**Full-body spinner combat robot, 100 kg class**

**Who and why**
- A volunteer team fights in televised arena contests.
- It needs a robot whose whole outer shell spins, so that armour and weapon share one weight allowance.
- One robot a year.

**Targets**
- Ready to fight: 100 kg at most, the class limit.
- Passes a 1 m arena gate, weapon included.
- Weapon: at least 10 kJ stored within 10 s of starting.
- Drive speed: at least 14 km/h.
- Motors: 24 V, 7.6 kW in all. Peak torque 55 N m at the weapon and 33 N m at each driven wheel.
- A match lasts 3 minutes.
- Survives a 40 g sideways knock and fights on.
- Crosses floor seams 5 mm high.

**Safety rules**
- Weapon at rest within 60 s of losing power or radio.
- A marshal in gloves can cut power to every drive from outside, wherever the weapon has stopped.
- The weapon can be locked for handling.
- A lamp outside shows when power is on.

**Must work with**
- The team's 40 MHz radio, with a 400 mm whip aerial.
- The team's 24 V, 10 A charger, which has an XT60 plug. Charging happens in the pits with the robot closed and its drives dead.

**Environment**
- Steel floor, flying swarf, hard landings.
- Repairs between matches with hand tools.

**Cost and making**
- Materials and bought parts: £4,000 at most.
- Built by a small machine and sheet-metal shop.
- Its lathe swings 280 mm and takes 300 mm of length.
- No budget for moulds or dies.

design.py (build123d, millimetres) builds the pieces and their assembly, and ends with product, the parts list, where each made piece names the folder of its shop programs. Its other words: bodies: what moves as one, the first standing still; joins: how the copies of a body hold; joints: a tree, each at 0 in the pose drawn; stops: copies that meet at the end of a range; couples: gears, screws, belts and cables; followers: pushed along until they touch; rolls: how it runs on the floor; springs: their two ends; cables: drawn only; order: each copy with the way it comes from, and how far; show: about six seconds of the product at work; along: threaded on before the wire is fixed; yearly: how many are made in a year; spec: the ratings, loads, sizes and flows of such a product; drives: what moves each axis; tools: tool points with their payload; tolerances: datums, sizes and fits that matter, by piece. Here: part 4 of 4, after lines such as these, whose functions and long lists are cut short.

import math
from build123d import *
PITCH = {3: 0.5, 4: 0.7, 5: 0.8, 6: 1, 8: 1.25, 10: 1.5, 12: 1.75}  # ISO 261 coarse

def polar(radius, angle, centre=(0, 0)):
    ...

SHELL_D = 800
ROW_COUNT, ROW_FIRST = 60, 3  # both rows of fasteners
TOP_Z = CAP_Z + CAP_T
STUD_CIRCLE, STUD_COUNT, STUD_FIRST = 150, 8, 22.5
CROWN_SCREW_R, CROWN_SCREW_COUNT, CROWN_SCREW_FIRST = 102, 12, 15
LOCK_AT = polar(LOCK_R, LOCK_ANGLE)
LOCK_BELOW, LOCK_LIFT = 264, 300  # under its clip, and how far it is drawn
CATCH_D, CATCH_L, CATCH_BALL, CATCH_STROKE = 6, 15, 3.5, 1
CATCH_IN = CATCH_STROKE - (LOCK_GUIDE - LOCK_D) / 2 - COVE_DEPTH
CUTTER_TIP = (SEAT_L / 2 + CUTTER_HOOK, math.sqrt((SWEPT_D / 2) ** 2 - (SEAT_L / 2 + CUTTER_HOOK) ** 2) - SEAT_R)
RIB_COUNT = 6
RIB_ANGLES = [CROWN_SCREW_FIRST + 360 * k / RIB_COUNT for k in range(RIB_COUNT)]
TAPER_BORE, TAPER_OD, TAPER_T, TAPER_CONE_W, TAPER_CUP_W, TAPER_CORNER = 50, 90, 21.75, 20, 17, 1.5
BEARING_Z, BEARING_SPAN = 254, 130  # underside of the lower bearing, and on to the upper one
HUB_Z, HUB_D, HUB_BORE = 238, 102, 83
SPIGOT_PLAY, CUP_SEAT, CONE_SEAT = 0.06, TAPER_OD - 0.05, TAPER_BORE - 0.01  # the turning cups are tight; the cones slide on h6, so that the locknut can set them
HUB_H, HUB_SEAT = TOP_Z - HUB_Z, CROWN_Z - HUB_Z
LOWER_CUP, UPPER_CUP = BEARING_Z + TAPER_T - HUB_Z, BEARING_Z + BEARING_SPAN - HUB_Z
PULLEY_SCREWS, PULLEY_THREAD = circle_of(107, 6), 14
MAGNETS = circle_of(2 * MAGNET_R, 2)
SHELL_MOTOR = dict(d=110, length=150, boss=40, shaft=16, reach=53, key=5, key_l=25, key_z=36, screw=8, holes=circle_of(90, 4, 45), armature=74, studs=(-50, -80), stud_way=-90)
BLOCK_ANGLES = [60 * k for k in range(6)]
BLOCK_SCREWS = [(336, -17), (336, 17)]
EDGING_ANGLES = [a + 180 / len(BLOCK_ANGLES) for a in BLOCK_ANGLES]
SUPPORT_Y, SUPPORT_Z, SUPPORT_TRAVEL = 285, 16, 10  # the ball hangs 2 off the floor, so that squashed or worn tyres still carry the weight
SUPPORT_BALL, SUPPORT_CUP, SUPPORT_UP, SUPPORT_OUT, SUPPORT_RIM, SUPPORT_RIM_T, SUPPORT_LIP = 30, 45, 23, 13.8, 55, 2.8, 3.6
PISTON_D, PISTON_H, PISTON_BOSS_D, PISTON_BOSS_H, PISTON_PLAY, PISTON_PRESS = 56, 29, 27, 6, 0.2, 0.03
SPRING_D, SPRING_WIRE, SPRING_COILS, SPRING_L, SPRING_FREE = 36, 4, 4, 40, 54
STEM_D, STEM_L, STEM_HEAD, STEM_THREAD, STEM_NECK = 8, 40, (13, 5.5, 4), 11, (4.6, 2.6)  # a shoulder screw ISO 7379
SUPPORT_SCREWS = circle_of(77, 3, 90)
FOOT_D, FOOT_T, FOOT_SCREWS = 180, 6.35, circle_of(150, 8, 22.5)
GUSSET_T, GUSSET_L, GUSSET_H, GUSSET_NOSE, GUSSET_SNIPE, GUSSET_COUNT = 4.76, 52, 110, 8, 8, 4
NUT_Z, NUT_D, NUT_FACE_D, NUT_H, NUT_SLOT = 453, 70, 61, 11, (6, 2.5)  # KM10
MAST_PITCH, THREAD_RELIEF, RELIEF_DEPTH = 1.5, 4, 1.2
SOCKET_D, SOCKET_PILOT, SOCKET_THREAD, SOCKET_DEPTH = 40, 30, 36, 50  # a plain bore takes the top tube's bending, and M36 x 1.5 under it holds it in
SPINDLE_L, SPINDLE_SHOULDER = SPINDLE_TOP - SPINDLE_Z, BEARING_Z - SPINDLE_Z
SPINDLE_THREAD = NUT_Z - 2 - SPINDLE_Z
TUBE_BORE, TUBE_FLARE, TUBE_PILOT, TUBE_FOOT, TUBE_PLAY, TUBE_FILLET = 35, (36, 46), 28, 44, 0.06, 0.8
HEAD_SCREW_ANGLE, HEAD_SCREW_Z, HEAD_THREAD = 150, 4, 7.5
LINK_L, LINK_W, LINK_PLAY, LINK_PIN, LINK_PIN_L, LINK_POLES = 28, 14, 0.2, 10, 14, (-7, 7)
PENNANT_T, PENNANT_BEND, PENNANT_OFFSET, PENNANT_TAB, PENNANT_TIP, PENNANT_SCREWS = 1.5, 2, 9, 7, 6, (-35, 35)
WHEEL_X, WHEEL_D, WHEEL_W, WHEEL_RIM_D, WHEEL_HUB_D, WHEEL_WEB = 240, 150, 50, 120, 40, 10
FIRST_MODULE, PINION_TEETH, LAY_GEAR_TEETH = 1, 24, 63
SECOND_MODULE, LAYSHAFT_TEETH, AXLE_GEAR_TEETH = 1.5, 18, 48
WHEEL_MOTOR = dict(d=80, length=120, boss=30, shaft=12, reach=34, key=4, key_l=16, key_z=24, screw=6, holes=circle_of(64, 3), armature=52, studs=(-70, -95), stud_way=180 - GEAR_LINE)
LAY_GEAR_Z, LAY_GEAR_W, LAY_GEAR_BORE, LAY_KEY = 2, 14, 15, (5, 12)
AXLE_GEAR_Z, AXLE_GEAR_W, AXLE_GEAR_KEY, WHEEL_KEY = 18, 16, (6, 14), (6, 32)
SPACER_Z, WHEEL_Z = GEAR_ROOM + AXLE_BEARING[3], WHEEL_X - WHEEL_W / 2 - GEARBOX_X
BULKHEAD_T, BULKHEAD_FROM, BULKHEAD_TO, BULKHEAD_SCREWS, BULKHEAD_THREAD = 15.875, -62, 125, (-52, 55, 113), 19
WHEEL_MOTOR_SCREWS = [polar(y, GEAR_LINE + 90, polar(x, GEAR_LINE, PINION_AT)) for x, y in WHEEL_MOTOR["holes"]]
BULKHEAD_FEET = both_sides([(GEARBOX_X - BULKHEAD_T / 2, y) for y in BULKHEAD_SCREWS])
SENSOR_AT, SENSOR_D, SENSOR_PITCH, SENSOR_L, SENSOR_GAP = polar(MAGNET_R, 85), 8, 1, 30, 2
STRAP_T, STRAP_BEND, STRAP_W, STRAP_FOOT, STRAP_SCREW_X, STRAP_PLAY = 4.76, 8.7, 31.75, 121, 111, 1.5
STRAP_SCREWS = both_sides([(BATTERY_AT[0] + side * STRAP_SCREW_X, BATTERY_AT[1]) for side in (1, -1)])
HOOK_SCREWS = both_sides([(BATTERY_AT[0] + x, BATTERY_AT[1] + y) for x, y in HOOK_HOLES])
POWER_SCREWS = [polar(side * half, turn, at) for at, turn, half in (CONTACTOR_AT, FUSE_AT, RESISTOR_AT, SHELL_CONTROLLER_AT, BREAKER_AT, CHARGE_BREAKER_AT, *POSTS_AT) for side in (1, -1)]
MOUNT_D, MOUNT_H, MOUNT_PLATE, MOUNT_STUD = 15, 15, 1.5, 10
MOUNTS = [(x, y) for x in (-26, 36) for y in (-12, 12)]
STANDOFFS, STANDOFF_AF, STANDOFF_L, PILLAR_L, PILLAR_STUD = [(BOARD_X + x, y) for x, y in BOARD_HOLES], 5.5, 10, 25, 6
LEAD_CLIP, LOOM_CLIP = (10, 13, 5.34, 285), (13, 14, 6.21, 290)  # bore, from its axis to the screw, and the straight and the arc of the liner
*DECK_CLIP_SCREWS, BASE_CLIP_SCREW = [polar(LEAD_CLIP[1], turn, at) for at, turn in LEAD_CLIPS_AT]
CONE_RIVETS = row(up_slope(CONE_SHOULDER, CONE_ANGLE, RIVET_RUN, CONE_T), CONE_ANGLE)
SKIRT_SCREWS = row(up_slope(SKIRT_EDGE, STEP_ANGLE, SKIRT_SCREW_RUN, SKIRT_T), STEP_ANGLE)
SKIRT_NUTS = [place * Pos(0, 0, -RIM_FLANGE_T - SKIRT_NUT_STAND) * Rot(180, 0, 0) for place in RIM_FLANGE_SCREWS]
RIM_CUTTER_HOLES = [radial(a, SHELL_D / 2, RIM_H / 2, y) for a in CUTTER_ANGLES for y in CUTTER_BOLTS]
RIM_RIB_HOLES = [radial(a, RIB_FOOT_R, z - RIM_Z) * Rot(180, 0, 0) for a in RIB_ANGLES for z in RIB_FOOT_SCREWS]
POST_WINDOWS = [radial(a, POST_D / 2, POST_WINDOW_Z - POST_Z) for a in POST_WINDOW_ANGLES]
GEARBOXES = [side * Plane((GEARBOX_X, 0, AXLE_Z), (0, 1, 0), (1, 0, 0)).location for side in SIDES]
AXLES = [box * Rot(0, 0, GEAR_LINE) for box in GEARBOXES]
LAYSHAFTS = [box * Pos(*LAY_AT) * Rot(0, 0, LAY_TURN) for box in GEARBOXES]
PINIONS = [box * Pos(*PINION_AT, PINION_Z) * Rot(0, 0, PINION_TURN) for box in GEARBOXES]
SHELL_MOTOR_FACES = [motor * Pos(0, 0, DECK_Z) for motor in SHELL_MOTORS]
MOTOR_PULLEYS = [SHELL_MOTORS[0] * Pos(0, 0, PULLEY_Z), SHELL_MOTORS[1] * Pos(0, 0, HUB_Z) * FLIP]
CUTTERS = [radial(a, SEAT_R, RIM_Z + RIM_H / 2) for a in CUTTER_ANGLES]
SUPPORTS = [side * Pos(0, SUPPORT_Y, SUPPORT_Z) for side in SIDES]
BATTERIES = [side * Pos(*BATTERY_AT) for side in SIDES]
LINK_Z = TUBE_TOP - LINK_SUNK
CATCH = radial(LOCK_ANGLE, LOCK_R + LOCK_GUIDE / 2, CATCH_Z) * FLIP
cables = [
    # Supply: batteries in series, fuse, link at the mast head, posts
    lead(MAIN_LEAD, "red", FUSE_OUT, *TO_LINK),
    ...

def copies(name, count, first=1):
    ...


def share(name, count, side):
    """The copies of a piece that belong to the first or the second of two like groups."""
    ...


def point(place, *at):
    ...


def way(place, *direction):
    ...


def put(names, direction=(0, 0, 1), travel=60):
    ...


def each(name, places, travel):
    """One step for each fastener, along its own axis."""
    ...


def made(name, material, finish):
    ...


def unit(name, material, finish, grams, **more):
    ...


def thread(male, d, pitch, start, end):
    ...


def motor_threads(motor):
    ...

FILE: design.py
def key_unit(width, length):
    return unit(f"parallel key DIN6885 A {width} x {width} x {length}, steel C45", "steel C45", "steel", round(0.00785 * width ** 2 * (length - 0.21 * width), 1))


def hinge(name, moves, place, on="chassis"):
    return {"name": name, "type": "hinge", "on": on, "moves": moves, "at": point(place, 0, 0, 0), "axis": [abs(v) for v in way(place, 0, 0, 1)]}


def drive_steps(n):
    """Builds wheel drive n aside and bolts it down; its wheel goes on in place."""
    out, inward = way(GEARBOXES[n - 1], 0, 0, 1), way(GEARBOXES[n - 1], 0, 0, -1)
    inner, outer = 2 * n - 1, 2 * n

    def bearing(shaft, k):
        return [f"{shaft} bearing inner ring-{k}", f"{shaft} bearing outer ring-{k}"]

    return [
        {"group": f"wheel motor {n}", "steps": [
            {"put": [f"Wheel motor-{n}", f"Wheel motor armature-{n}"]}, put(f"Pinion key-{n}", way(PINIONS[n - 1], 1, 0, 0), 20),
            put(f"Motor pinion-{n}", out), put(f"Pinion set screw with thread lock-{n}", way(PINIONS[n - 1], 0, 1, 0), 20)]},
        {"group": f"layshaft {n}", "steps": [
            {"put": [f"Layshaft-{n}"]}, put(f"Layshaft key-{n}", way(LAYSHAFTS[n - 1], 1, 0, 0), 20), put(f"Layshaft gear-{n}", inward), put(bearing("Layshaft", inner), inward)]},
        {"group": f"axle {n}", "steps": [
            {"put": [f"Axle-{n}"]}, put(f"Axle gear key-{n}", way(AXLES[n - 1], 1, 0, 0), 20), put(f"Axle gear-{n}", out, 120), put(f"Shim ring-{n}", out, 120),
            put(bearing("Axle roller", n), out, 120)]},
        {"group": f"wheel drive {n}", "steps": [
            {"put": [f"Bulkhead-{n}"]}, put(share("Dowel", 2, n), out), put(f"@wheel motor {n}", inward), put(share("Wheel motor screw with thread lock", len(WHEEL_MOTOR_SCREWS), n), out),
            put(bearing("Axle", n), out), put(f"@layshaft {n}", out), put(f"@axle {n}", out, 80), put(bearing("Layshaft", outer), out, 120), put(f"Gear case-{n}", out, 130),
            put(share("Gear case screw with thread lock", 4, n), out, 130), put(f"Axle seal-{n}", out, 80), put(f"Wheel spacer-{n}", out, 80), put(f"Wheel key-{n}", way(AXLES[n - 1], 1, 0, 0), 120),
            put(f"Wheel controller-{n}", inward, 150), put(share("Controller screw with thread lock", 2, n), inward, 150)]},
        put(f"@wheel drive {n}", travel=500), put(share("Bulkhead screw with thread lock", len(BULKHEAD_SCREWS), n), BELOW),
        {"put": [f"Wheel centre-{n}", f"Tyre-{n}"], "path": [[(WHEEL_W + 1) * v for v in out], [0, 0, 300]]}, put(f"Wheel washer-{n}", out), put(f"Wheel screw with thread lock-{n}", out)]


BELOW, PAIR, SIDE_NAMES = (0, 0, -1), (1, 2), {1: "left", 2: "right"}
AL, SHEET_AL, S355, CRMO, GEAR_STEEL = "aluminium 6061-T6", "aluminium 5052-H32", "structural steel S355", "alloy steel 42CrMo4", "case-hardening steel 16MnCr5"
WHITE, RED, BLUE, BLACKENED = "#f1efe8 paint", "#c8281e paint", "#143c9c paint", "blackened steel"
SHELL_MOTOR_NAME = "permanent-magnet DC motor 24 V, 2.8 kW peak, 4000 rpm, suppressed, 110 x 150, keyed 16 mm shaft"
WHEEL_MOTOR_NAME = "permanent-magnet DC motor 24 V, 1 kW, 4000 rpm, suppressed, 80 x 120, keyed 12 mm shaft, three M6 in its face"
TAPER_NAME = "taper roller bearing 30210, 50 x 90 x 21.75"
ROLLER_NAME = "cylindrical roller bearing NUP 204, 20 x 47 x 14, static rating 22 kN"
WHEEL_NAME = "drive wheel 150 x 50, solid rubber tyre on an aluminium centre, keyed 20 mm bore"
SUPPORT_NAME = "ball castor 30, press-in 45, steel ball, 250 kg"
CATCH_NAME = "ball plunger M6 x 15, socket, steel, 7 to 14 N"
MOUNT_NAME = "rubber buffer mount 15 x 15 M4, two studs 10 mm"
LEAD_CLIP_NAME, LOOM_CLIP_NAME = (f"P-clip {size[0]} mm, band 12 wide, rubber-lined steel, M5" for size in (LEAD_CLIP, LOOM_CLIP))
LINK_NAME = "removable link connector, two 10 mm poles, 450 A peak, socket with crimp barrels for 25 mm2, and bridged plug with pull loop"

pieces = dict([
    made("Cone", SHEET_AL, WHITE), made("Skirt", "steel DC01", BLUE), made("Rim flange", "mild steel S235", BLUE), made("Rim ring", "wear steel 450 HB", BLUE),
    made("Cutter seat", S355, BLUE), made("Cutter", CRMO, "steel"), made("Cap", AL, RED), made("Crown", AL, "aluminium"), made("Rib", SHEET_AL, "aluminium"),
    made("Hub", "aluminium 7075-T6", "aluminium"), made("Shell pulley", AL, "aluminium"), made("Motor pulley", AL, "aluminium"),
    made("Locking pin", CRMO, "zinc steel"), made("Mast flange", S355, BLACKENED), made("Mast post", S355, BLACKENED),
    made("Mast gusset", S355, BLACKENED), made("Spindle", CRMO, BLACKENED), made("Seal sleeve", CRMO, "steel"), made("Top tube", CRMO, "zinc steel"),
    made("Mast head", "PC", "black plastic"), made("Pennant", "PC", "white plastic"), made("Base plate", AL, "aluminium"), made("Deck", AL, "aluminium"),
    made("Bump block", "HDPE", "white plastic"), made("Support guide", "acetal (POM)", "black plastic"), made("Support piston", AL, "aluminium"), made("Support spring", "spring steel", "blackened steel"),
    made("Bulkhead", AL, "aluminium"), made("Gear case", AL, "aluminium"),
    made("Motor pinion", GEAR_STEEL, "steel"), made("Layshaft", GEAR_STEEL, "steel"), made("Layshaft gear", GEAR_STEEL, "steel"), made("Axle gear", GEAR_STEEL, "steel"),
    made("Axle", CRMO, "steel"), made("Wheel spacer", CRMO, "steel"), made("Wheel washer", S355, BLACKENED), made("Battery tray", SHEET_AL, "aluminium"), made("Battery strap", SHEET_AL, "aluminium"),
    made("Battery hook", SHEET_AL, "aluminium"), made("Floor pad", "rubber EPDM", "black rubber"), made("Strap pad", "rubber EPDM", "black rubber"), made("Electronics box", "PC", "clear"), made("Box lid", "PC", "clear"),
    made("Mixer board", "FR4", "green plastic")])
pieces["Spindle"]["threads"] = [thread(True, TAPER_BORE, MAST_PITCH, (0, 0, SPINDLE_L), (0, 0, SPINDLE_THREAD)),
                                thread(False, SOCKET_THREAD, MAST_PITCH, (0, 0, SPINDLE_L - SOCKET_PILOT), (0, 0, SPINDLE_L - SOCKET_DEPTH + THREAD_RELIEF))]
pieces["Pennant"]["flexible"] = True
# The top tube is set with thread lock, and its side holes are drilled after a trial fit, so that the pennant trails; here they are made with the piece
pieces["Top tube"]["threads"] = [thread(True, SOCKET_THREAD, MAST_PITCH, (0, 0, -TUBE_FOOT), (0, 0, -TUBE_PILOT - THREAD_RELIEF))]
# The head, pennant, standoff and lid screws have a nylon patch, since thread lock crazes polycarbonate
pieces.update({name: {"bought": size} for size, names in {
    "ISO4762 M4x12": ["Controller screw with thread lock"], "ISO4762 M5x10": ["Rib foot screw with thread lock"], "ISO4762 M5x12": ["Power part screw with thread lock", "Support screw with thread lock"],
    "ISO4762 M6x14": ["Strap screw with thread lock"], "ISO4762 M6x20": ["Wheel motor screw with thread lock"],
    "ISO4762 M6x50": ["Gear case screw with thread lock"], "ISO4762 M8x20": ["Wheel screw with thread lock", "Pulley screw with thread lock"],
    "ISO4762 M8x25": ["Deck screw with thread lock", "Shell motor screw with thread lock"], "ISO4017 M10x60": ["Shell stud with thread lock"],
    "ISO4762 M12x30": ["Cutter screw with thread lock"], "ISO7380 M3x8": ["Standoff screw", "Lid screw"], "ISO7380 M3x10": ["Head screw", "Charge socket screw"], "ISO7380 M4x6": ["Pennant screw"],
    "ISO7380 M5x8": ["Lead clip screw with thread lock", "Loom clip screw with thread lock"], "ISO7380 M5x16": ["Hook screw with thread lock"],
    "ISO7380 M6x16": ["Skirt screw"], "ISO7380 M10x30": ["Mast screw"], "ISO10642 M6x16": ["Bump block screw with thread lock"], "ISO10642 M8x45": ["Crown screw"], "ISO10642 M8x25": ["Bulkhead screw with thread lock"],
    "ISO4026 M4x4": ["Pinion set screw with thread lock"], "ISO4026 M6x10": ["Pulley set screw with thread lock"], "ISO4035 M8x1": ["Sensor nut"],
    "ISO10511 M4": ["Mount nut"], "ISO7040 M6": ["Skirt nut"], "ISO7040 M8": ["Crown nut"], "ISO7040 M10": ["Shell nut", "Mast nut"], "ISO7089 M4": ["Mount washer"],
    "ISO7089 M8": ["Shell motor washer"], "ISO7089 M10": ["Shell washer"], "ISO2338 6x16": ["Dowel"], "ISO2338 8x20": ["Hub dowel"], "RIVET 6x5": ["Rivet"], "DIN6799 10": ["Pin clip"], "MAGNET 6x3": ["Magnet"],
    "LED 5": ["Power lamp"], "BEARING 6204": ["Axle bearing inner ring", "Axle bearing outer ring"], "BEARING 6001": ["Layshaft bearing inner ring", "Layshaft bearing outer ring"],
}.items() for name in names})
pieces["Rivet"]["finish"] = pieces["Skirt screw"]["finish"] = pieces["Shell stud with thread lock"]["finish"] = "zinc steel"
pieces["Power lamp"]["finish"] = "green plastic"
pieces.update({
    "Hub bearing cup": unit(TAPER_NAME, "bearing steel 100Cr6", "steel", 178),
    "Hub bearing cone": unit(TAPER_NAME, "bearing steel 100Cr6", "steel", 362),
    "Hub seal": unit("rotary shaft seal 60 x 90 x 8, type A, nbr", "rubber NBR", "black rubber", 50),
    "Axle roller bearing inner ring": unit(ROLLER_NAME, "bearing steel 100Cr6", "steel", 31),
    "Axle roller bearing outer ring": unit(ROLLER_NAME, "bearing steel 100Cr6", "steel", 89),
    "Axle seal": unit("rotary shaft seal 28 x 35 x 4, type G, nbr", "rubber NBR", "black rubber", 2),
    "Locknut": unit("bearing locknut KM10, M50 x 1.5", "steel C45", "steel", 140, threads=[thread(False, TAPER_BORE, MAST_PITCH, (0, 0, 0), (0, 0, NUT_H))]),
    "Tab washer": unit("tab washer MB10", "steel DC01", "steel", 16),
    "V-belt": unit("cogged V-belt AX 37, 13 x 8, inside length 940", "rubber", "black rubber", 105, flexible=True),
    "Shell motor": unit(SHELL_MOTOR_NAME, "mild steel S235", "black paint", 3100, threads=motor_threads(SHELL_MOTOR)),
    "Shell motor armature": unit(SHELL_MOTOR_NAME, "steel C45", "steel", 1500),
    "Wheel motor": unit(WHEEL_MOTOR_NAME, "mild steel S235", "black paint", 1650, threads=motor_threads(WHEEL_MOTOR)),
    "Wheel motor armature": unit(WHEEL_MOTOR_NAME, "steel C45", "steel", 850),
    "Wheel centre": unit(WHEEL_NAME, "aluminium A356", "aluminium", 600),
    "Tyre": unit(WHEEL_NAME, "rubber", "black rubber", 380),
    "Ball support": unit(SUPPORT_NAME, "steel DC01", "zinc steel", 204),
    "Support ball": unit(SUPPORT_NAME, "bearing steel 100Cr6", "steel", 110),
    "Support shoulder screw with thread lock": unit("shoulder screw 8 x 40, M6, ISO 7379, 12.9", CRMO, BLACKENED, 23, threads=[thread(True, 6, PITCH[6], (0, 0, -STEM_NECK[1]), (0, 0, -STEM_THREAD))]),
    "Pin catch": unit(CATCH_NAME, "mild steel S235", BLACKENED, 2.5, threads=[thread(True, CATCH_D, PITCH[CATCH_D], (0, 0, -CATCH_L), (0, 0, 0))]),  # set with thread lock
    "Pin catch ball": unit(CATCH_NAME, "bearing steel 100Cr6", "steel", 0.2),
    "Pull ring": unit("split key ring 30, inside 25.6, wire 2.2 x 1.5, 6.9 kg", "spring steel", "nickel", 4.02),
    "Edging": unit("rubber U edging for 8 mm plate, 20 x 16, cut to 280", "rubber EPDM", "black rubber", 65),
    "Pinion key": key_unit(WHEEL_MOTOR["key"], WHEEL_MOTOR["key_l"]), "Pulley key": key_unit(SHELL_MOTOR["key"], SHELL_MOTOR["key_l"]),
    "Layshaft key": key_unit(*LAY_KEY), "Axle gear key": key_unit(*AXLE_GEAR_KEY), "Wheel key": key_unit(*WHEEL_KEY),
    "Shim ring": unit("support ring DIN988 20 x 28 x 2", "spring steel", "steel", 4.7),
    "Grommet": unit("open rubber grommet, 25 hole, 21 bore, 9.5 groove", "rubber EPDM", "black rubber", 3),
    "Speed sensor": unit("Hall sensor M8 x 1 x 30, 5 V, open collector", "brass C360", "nickel", 12, threads=[thread(True, SENSOR_D, SENSOR_PITCH, (0, 0, 0), (0, 0, -SENSOR_L))]),
    "Battery": unit("sealed lead-acid battery 12 V 17 Ah, high-rate pure lead, 7.5 milliohm, 181 x 76 x 167", "ABS", "dark grey plastic", 6000),
    "Wheel controller": unit("reversing DC motor controller 24 V 120 A, current limit, pulse input, with brake", AL, "black paint", 190),
    "Shell controller": unit("one-way DC motor controller 24 V 300 A, current limit, blocks reverse current, pulse input", AL, "black paint", 420),
    "Control breaker": unit("self-resetting circuit breaker 24 V 3 A, two studs", "PA6-GF30", "black plastic", 30),
    "Charge breaker": unit("self-resetting circuit breaker 24 V 15 A, two studs", "PA6-GF30", "black plastic", 30),
    "Charge socket": unit("panel socket XT60, two poles, 30 A, two screws 25 apart", "PA6", "yellow plastic", 7),
    "Lead clip": unit(LEAD_CLIP_NAME, "steel DC01", "zinc steel", 5.4), "Lead clip liner": unit(LEAD_CLIP_NAME, "rubber EPDM", "black rubber", 1.1, flexible=True),
    "Loom clip": unit(LOOM_CLIP_NAME, "steel DC01", "zinc steel", 6.1), "Loom clip liner": unit(LOOM_CLIP_NAME, "rubber EPDM", "black rubber", 1.4, flexible=True),
    "Hook spacer": unit("aluminium round spacer M5 x 5, plain, outside 10", AL, "aluminium", 0.8),
    "Contactor": unit("changeover contactor 24 V coil 12 W, 200 A lasting, 400 A for 30 s", "PA6-GF30", "black plastic", 350),
    "Fuse holder": unit("bolt-down fuse 32 V 250 A in its holder", "PA6-GF30", "black plastic", 90),
    "Brake resistor": unit("aluminium-clad brake resistor 0.25 ohm 500 W, 5 kW for 5 s", AL, "aluminium", 1000),
    "Power post": unit("insulated power post M8, 48 V 250 A", "PA6-GF30", "red plastic", 75),
    "Link socket": unit(LINK_NAME, "PA6", "red plastic", 36),
    "Link": unit(LINK_NAME, "PA6", "red plastic", 34),
    "Aerial": unit("whip aerial 40 MHz, 400 long, sleeved, with coaxial lead", "PA6", "red plastic", 9),
    "Receiver": unit("radio receiver 40 MHz, 5 V, pulse-train output, with failsafe", "ABS", "black plastic", 18),
    "Mount lower plate": unit(MOUNT_NAME, "mild steel S235", "zinc steel", 2.9, threads=[thread(True, 4, PITCH[4], (0, 0, 0), (0, 0, -MOUNT_STUD))]),
    "Mount rubber": unit(MOUNT_NAME, "rubber NR", "black rubber", 2.4, flexible=True),
    "Mount upper plate": unit(MOUNT_NAME, "mild steel S235", "zinc steel", 2.9, threads=[thread(True, 4, PITCH[4], (0, 0, 0), (0, 0, -MOUNT_STUD))]),
    "Standoff": unit("hexagon standoff M3 x 10, female-female, 5.5 across flats, brass", "brass C360", "brass", 1.76,
                     threads=[thread(False, 3, PITCH[3], (0, 0, z), (0, 0, STANDOFF_L / 2)) for z in (0, STANDOFF_L)]),
    "Lid pillar": unit("male-female hexagon standoff M3 x 25 + 6, 5.5 across flats, brass", "brass C360", "brass", 5.57,
                       threads=[thread(True, 3, PITCH[3], (0, 0, -1.5 * PITCH[3]), (0, 0, -PILLAR_STUD)), thread(False, 3, PITCH[3], (0, 0, PILLAR_L), (0, 0, PILLAR_L - PILLAR_STUD))]),
})

# The finished shell is balanced by drilling the underside of its rim; the holes differ from shell to shell and are left out
bodies = {"chassis": ["Base plate-1"], "locking pin": ["Locking pin-1", "Pin clip-1", "Pull ring-1"], "pin catch": ["Pin catch ball-1"], "link": ["Link-1"], "shell": [copy for name, count in {
    "Hub": 1, "Hub dowel": 1, "Hub bearing cup": 2, "Hub seal": 2, "Shell stud with thread lock": STUD_COUNT, "Shell pulley": 1, "Pulley screw with thread lock": len(PULLEY_SCREWS), "Magnet": len(MAGNETS), "Rim ring": 1,
    "Rim flange": 1, "Cutter seat": len(CUTTERS), "Cutter": len(CUTTERS), "Cutter screw with thread lock": len(RIM_CUTTER_HOLES), "Skirt": 1, "Skirt screw": ROW_COUNT, "Skirt nut": ROW_COUNT, "Cone": 1,
    "Rivet": ROW_COUNT, "Cap": 1, "Crown": 1, "Pin catch": 1, "Crown screw": CROWN_SCREW_COUNT, "Crown nut": CROWN_SCREW_COUNT, "Rib": RIB_COUNT, "Rib foot screw with thread lock": len(RIM_RIB_HOLES),
    "Shell washer": STUD_COUNT, "Shell nut": STUD_COUNT}.items() for copy in copies(name, count)]}
joints = [{**hinge("shell", "shell", Pos(0, 0, BEARING_Z)), "after": {"locking pin": LOCK_LIFT}},
          {"name": "locking pin", "type": "slide", "on": "chassis", "moves": "locking pin", "at": [*LOCK_AT, TOP_Z], "axis": [0, 0, 1], "range": [0, LOCK_LIFT], "comes_out": True,
           "holds_by": ["Pin catch ball-1", "Locking pin-1"]},
          {"name": "pin catch", "type": "slide", "on": "shell", "moves": "pin catch", "at": point(CATCH, 0, 0, 0), "axis": way(CATCH, 0, 0, -1), "range": [-CATCH_IN, CATCH_STROKE - CATCH_IN]},
          {"name": "link", "type": "slide", "on": "chassis", "moves": "link", "at": [0, 0, LINK_Z], "axis": [0, 0, 1], "range": [0, 2 * LINK_PIN_L], "comes_out": True}]
joins = [["Mast post-1", "Mast flange-1", "weld"], ["Spindle-1", "Mast post-1", "weld"], ["Rim flange-1", "Rim ring-1", "weld"], ["Hub dowel-1", "Hub-1", "press"], ["Pull ring-1", "Locking pin-1", "linked"],
         *[[gusset, other, "weld"] for gusset in copies("Mast gusset", GUSSET_COUNT) for other in ("Mast post-1", "Mast flange-1")],
         *[[seat, "Rim ring-1", "weld"] for seat in copies("Cutter seat", len(CUTTERS))],
         *[[strip, "Base plate-1", "glue"] for strip in copies("Edging", len(EDGING_ANGLES))],
         ["Link socket-1", "Mast head-1", "glue"], ["Power lamp-1", "Mast head-1", "glue"], ["Aerial-1", "Mast head-1", "glue"],
         ["Receiver-1", "Electronics box-1", "glue"]]  # the receiver is stuck on with foam tape
couples, drives, stops, springs = [], [], [], []

for n, side in SIDE_NAMES.items():
    wheel, lay, motor, shell_motor_body, ball = f"{side} wheel", f"{side} layshaft", f"{side} wheel motor", f"{side} shell motor", f"support ball {n}"
    bodies[wheel] = [f"{name}-{n}" for name in ("Axle", "Axle gear", "Axle gear key", "Shim ring", "Wheel spacer", "Wheel key", "Wheel centre", "Tyre", "Wheel washer", "Wheel screw with thread lock",
                                                "Axle bearing inner ring", "Axle roller bearing inner ring")]
    bodies[lay] = [f"{name}-{n}" for name in ("Layshaft", "Layshaft gear", "Layshaft key")] + share("Layshaft bearing inner ring", 2, n)
    bodies[motor] = [f"{name}-{n}" for name in ("Wheel motor armature", "Motor pinion", "Pinion key", "Pinion set screw with thread lock")]
    bodies[shell_motor_body] = [f"{name}-{n}" for name in ("Shell motor armature", "Motor pulley", "Pulley key", "Pulley set screw with thread lock")]
    support, seat = f"support {n}", SUPPORTS[n - 1] * Pos(0, 0, PISTON_H)
    bodies[support] = [f"{name}-{n}" for name in ("Support piston", "Ball support", "Support shoulder screw with thread lock")]
    bodies[ball] = [f"Support ball-{n}"]
    joints += [{"name": support, "type": "slide", "on": "chassis", "moves": support, "at": point(seat, 0, 0, 0), "axis": [0, 0, 1], "range": [0, SUPPORT_TRAVEL]}]
    stops += [{"joint": support, "at": at, "between": [f"{name}-{n}", f"Support guide-{n}"]} for at, name in ((0, "Support shoulder screw with thread lock"), (SUPPORT_TRAVEL, "Support piston"))]
    springs += [{"copy": f"Support spring-{n}", "from": [support, point(seat, 0, 0, 0)], "to": ["chassis", point(seat, 0, 0, SPRING_L)]}]
    joints += [hinge(wheel, wheel, AXLES[n - 1] * Pos(0, 0, WHEEL_Z + WHEEL_W / 2)), hinge(lay, lay, LAYSHAFTS[n - 1]), hinge(motor, motor, PINIONS[n - 1]),
               hinge(shell_motor_body, shell_motor_body, SHELL_MOTOR_FACES[n - 1]), hinge(ball, ball, SUPPORTS[n - 1] * Pos(0, 0, SUPPORT_BALL / 2 - SUPPORT_OUT) * Rot(0, 90, 0), support)]
    couples += [{"follows": lay, "drive": wheel, "ratio": -AXLE_GEAR_TEETH / LAYSHAFT_TEETH, "between": [f"Layshaft-{n}", f"Axle gear-{n}"]},
                {"follows": motor, "drive": lay, "ratio": -LAY_GEAR_TEETH / PINION_TEETH, "between": [f"Motor pinion-{n}", f"Layshaft gear-{n}"]},
                {"follows": shell_motor_body, "drive": "shell", "between": [f"Motor pulley-{n}", "Shell pulley-1"], "belt": f"V-belt-{n}"}]
    drives += [{"joint": wheel, "by": [f"Wheel motor-{n}", f"Wheel motor armature-{n}"], "rated": 16, "peak": 33, "speed": 3420}]
    joins += [[f"{part}-{n}", f"{other}-{n}", how] for part, other, how in (
        ("Layshaft gear", "Layshaft", "press"), ("Axle gear", "Axle", "press"), ("Axle bearing inner ring", "Axle", "press"), ("Axle roller bearing inner ring", "Axle", "press"), ("Axle seal", "Gear case", "press"), ("Ball support", "Support piston", "press"), ("Floor pad", "Battery tray", "glue"))]
    joins += [[pad, f"Battery strap-{n}", "glue"] for pad in share("Strap pad", 2, n)]
    joins += [[f"Hub bearing cup-{n}", "Hub-1", "press"], [f"Hub seal-{n}", "Hub-1", "press"], [f"Magnet-{n}", "Shell pulley-1", "glue"]]
    joins += [[dowel_name, f"Bulkhead-{n}", "press"] for dowel_name in share("Dowel", 2, n)]
    joins += [[ring, f"Layshaft-{n}", "press"] for ring in share("Layshaft bearing inner ring", 2, n)]
# Both shell motors drive the shell, and give this torque together; rated is the mean of a spin-up, not a lasting load; the entry names the first motor
drives += [{"joint": "shell", "by": ["Shell motor-1", "Shell motor armature-1"], "rated": 46, "peak": 55, "speed": 6000}]

# Link socket and lamp are wired on the bench; their leads are drawn down the mast as its head goes on, and get their lugs outside the post.
# The aerial's lead goes down with them, and waits in its hole in the head until the whip is joined to it.
# The leads on fuse, breakers, contactor and shell controller are made up before the wheel drives go in, and the posts before the deck goes on; deck, hub and shell pass over the top tube.
# The series lead comes with the deck, and the shell motors are wired from the side before the batteries go in; the steps name pieces only
order = [
    {"put": ["Base plate-1"]},
    {"group": "mast", "steps": [{"put": ["Mast flange-1"]}, put("Mast post-1"), put(copies("Mast gusset", GUSSET_COUNT), travel=160), put("Spindle-1")]},
    put("@mast"), *each("Grommet", POST_WINDOWS, 30), put(copies("Mast screw", len(FOOT_SCREWS)), BELOW), put(copies("Mast nut", len(FOOT_SCREWS))),
    {"group": "mast head", "steps": [{"put": ["Mast head-1"]}, put("Link socket-1"), put("Power lamp-1")]},
    put("Top tube-1"), put("@mast head"), put("Head screw-1", (*polar(1, HEAD_SCREW_ANGLE), 0), 20),
    *[step for n in PAIR for step in (
        {"group": f"piston {n}", "steps": [{"put": [f"Support piston-{n}"]}, put([f"Ball support-{n}", f"Support ball-{n}"], BELOW)]},
        {"group": f"support {n}", "steps": [{"put": [f"Support guide-{n}"]}, put(f"Support spring-{n}", BELOW, 80), put(f"@piston {n}", BELOW), put(f"Support shoulder screw with thread lock-{n}")]},
        put(f"@support {n}"))],
    put(copies("Support screw with thread lock", 2 * len(SUPPORT_SCREWS))),
    put(copies("Bump block", len(BLOCK_ANGLES))), put(copies("Bump block screw with thread lock", len(BLOCK_ANGLES) * len(BLOCK_SCREWS))),
    *[put(strip, (*polar(1, a), 0)) for strip, a in zip(copies("Edging", len(EDGING_ANGLES)), EDGING_ANGLES)],
    put(["Contactor-1", "Fuse holder-1", "Brake resistor-1", "Shell controller-1", "Control breaker-1", "Charge breaker-1", "Charge socket-1", *copies("Power post", 2)]),
    put(["Loom clip-1", "Loom clip liner-1"]), put(["Lead clip-3", "Lead clip liner-3"]),
    put(copies("Power part screw with thread lock", len(POWER_SCREWS)) + copies("Charge socket screw", 2) + ["Loom clip screw with thread lock-1", "Lead clip screw with thread lock-3"], travel=100),
    *drive_steps(1), *drive_steps(2), put(copies("Battery tray", 2), travel=200), put(copies("Floor pad", 2), travel=200),
    *[put([f"Mount lower plate-{k}", f"Mount rubber-{k}", f"Mount upper plate-{k}"], travel=200) for k in range(1, len(MOUNTS) + 1)],
    {"group": "box", "steps": [{"put": ["Electronics box-1"]}, put(copies("Standoff", 4)), put(copies("Standoff screw", 4), BELOW)]},
    put("@box", travel=200), put(copies("Mount washer", len(MOUNTS)), travel=200), put(copies("Mount nut", len(MOUNTS)), travel=200), put("Receiver-1", travel=200), put("Mixer board-1", travel=200),
    put(copies("Lid pillar", 4), travel=200), put("Box lid-1", travel=200), put(copies("Lid screw", 4), travel=200),
    {"group": "deck", "steps": [
        {"put": ["Deck-1"]}, *[put([f"Shell motor-{n}", f"Shell motor armature-{n}"], BELOW, 80) for n in PAIR],
        put(copies("Shell motor washer", 8)), put(copies("Shell motor screw with thread lock", 8)), *[put(f"Pulley key-{n}", way(MOTOR_PULLEYS[n - 1], 1, 0, 0), 80) for n in PAIR],
        put(copies("Motor pulley", 2)), *[put(f"Pulley set screw with thread lock-{n}", way(MOTOR_PULLEYS[n - 1], 0, 1, 0), 40) for n in PAIR], put("Speed sensor-1"), put("Sensor nut-1"),
        *[put([f"Lead clip-{k}", f"Lead clip liner-{k}"], BELOW) for k in PAIR], put(copies("Lead clip screw with thread lock", len(DECK_CLIP_SCREWS)), BELOW)]},
    put("@deck", travel=600), put(copies("Deck screw with thread lock", len(BULKHEAD_FEET))),
    {"group": "hub", "steps": [
        {"put": ["Hub-1"]}, put("Hub dowel-1"), put(["Hub bearing cup-1", "Hub bearing cone-1"], BELOW), put("Hub seal-1", BELOW), put(["Hub bearing cup-2", "Hub bearing cone-2"], travel=80),
        put("Hub seal-2"), put(copies("Shell stud with thread lock", STUD_COUNT), BELOW, 220), put("Shell pulley-1", BELOW), put(copies("Pulley screw with thread lock", len(PULLEY_SCREWS)), BELOW),
        put(copies("Magnet", len(MAGNETS)), BELOW)]},
    put("@hub", travel=450), put("Seal sleeve-1", travel=200), put("Tab washer-1", travel=200), put("Locknut-1", travel=200),
    *[{"put": [f"V-belt-{n}"], "in_place": "wound"} for n in PAIR],  # endless belts, dropped over the pulleys while the motors are slid in
    put(copies("Battery", 2), travel=450), put(copies("Hook spacer", len(HOOK_SCREWS)), travel=450),
    *[put(f"Battery hook-{n}", way(BATTERIES[n - 1], 0, 1, 0), 200) for n in PAIR], put(copies("Hook screw with thread lock", len(HOOK_SCREWS)), travel=450),
    *[step for n in PAIR for step in ({"group": f"strap {n}", "steps": [{"put": [f"Battery strap-{n}"]}, put(share("Strap pad", 2, n), BELOW, 200)]},
                                        {"put": [f"@strap {n}"], "path": [[0, 0, 4], way(BATTERIES[n - 1], 0, STRAP_W, 0), [0, 0, 450]]})],
    put(copies("Strap screw with thread lock", len(STRAP_SCREWS)), travel=450),
    {"group": "crown", "steps": [{"put": ["Crown-1"]}, put("Locking pin-1", travel=300), put(["Pin catch-1", "Pin catch ball-1"], way(CATCH, 0, 0, -1), 30)]},  # the plunger is set against the pin's cove
    {"group": "shell", "steps": [
        {"put": ["Rim ring-1"]}, put("Rim flange-1"), *each("Cutter seat", CUTTERS, 40), put("Skirt-1", travel=120), *each("Skirt screw", SKIRT_SCREWS, 30), *each("Skirt nut", SKIRT_NUTS, 20),
        put("Cone-1", travel=120), *each("Rivet", CONE_RIVETS, 30), put("Cap-1"), put("@crown", BELOW, 450),
        put("Pin clip-1", (-1, 0, 0), 30), {"put": ["Pull ring-1"], "in_place": "threaded"},
        *[{"put": [name], "path": [[*polar(-30, a), -30], [0, 0, -450]]} for name, a in zip(copies("Rib", len(RIB_ANGLES)), RIB_ANGLES)],
        put(copies("Crown screw", CROWN_SCREW_COUNT)), put(copies("Crown nut", CROWN_SCREW_COUNT), BELOW, 20), *each("Rib foot screw with thread lock", RIM_RIB_HOLES, 30),
        *each("Cutter", CUTTERS, 60), *each("Cutter screw with thread lock", RIM_CUTTER_HOLES, 60)]},
    put("@shell", travel=600), put(copies("Shell washer", STUD_COUNT)), put(copies("Shell nut", STUD_COUNT)),
    put("Aerial-1"), put("Pennant-1", (0, 1, 0)), put(copies("Pennant screw", len(PENNANT_SCREWS)), (0, 1, 0), 30), put("Link-1", travel=30)]

product = {
    "name": "Full-body spinner combat robot",
    "yearly": 1,
    "pieces": pieces,
    "bodies": bodies,
    "joins": joins,
    "joints": joints,
    "stops": stops,
    "springs": springs,
    "followers": [{"joint": "pin catch", "between": ["Pin catch ball-1", "Locking pin-1"], "toward": -1}],
    "couples": couples,
    "drives": drives,
    "tools": [{"on": "Cutter-1", "at": point(CUTTERS[0], 0, *CUTTER_TIP), "payload_kg": 0}],
    "rolls": {"along": [0, -1, 0], "wheels": [["left wheel", "Tyre-1"], ["right wheel", "Tyre-2"], ["support ball 1", "Support ball-1"], ["support ball 2", "Support ball-2"]]},
    "cables": cables,
    "order": order,
    "show": [{"light": True, "move": {"locking pin": LOCK_LIFT}, "seconds": 1}, {"move": {"shell": 360}, "seconds": 1.5}, {"move": {"shell": 1440, "roll": 600}, "seconds": 2, "steady": True},
             {"move": {"shell": 2520, "roll": 0}, "seconds": 2, "steady": True}],
    # Two cup seats 0.05 out of line tilt the rollers by 1.3 minutes of arc; they bear 2.
    "tolerances": {
        "Hub": {"general": "ISO 2768-mK", "datums": [[HUB_D / 2 + 20, 0, HUB_SEAT], [CUP_SEAT / 2, 0, UPPER_CUP + TAPER_CUP_W / 2]],
                "features": [{"at": [CUP_SEAT / 2, 0, z], "size": "JS6", "position": 0.05} for z in (LOWER_CUP - TAPER_CUP_W / 2, UPPER_CUP + TAPER_CUP_W / 2)]}},
    # The mass is the limit of its class; the size is the shell's, without its cutters.
    "spec": {"grams": 100000, "size": [SHELL_D, SHELL_D, None], "volts": 24, "watts": 7600,
             "loads": [{"joint": drive["joint"], "newton_metres": drive["peak"]} for drive in drives]},
}
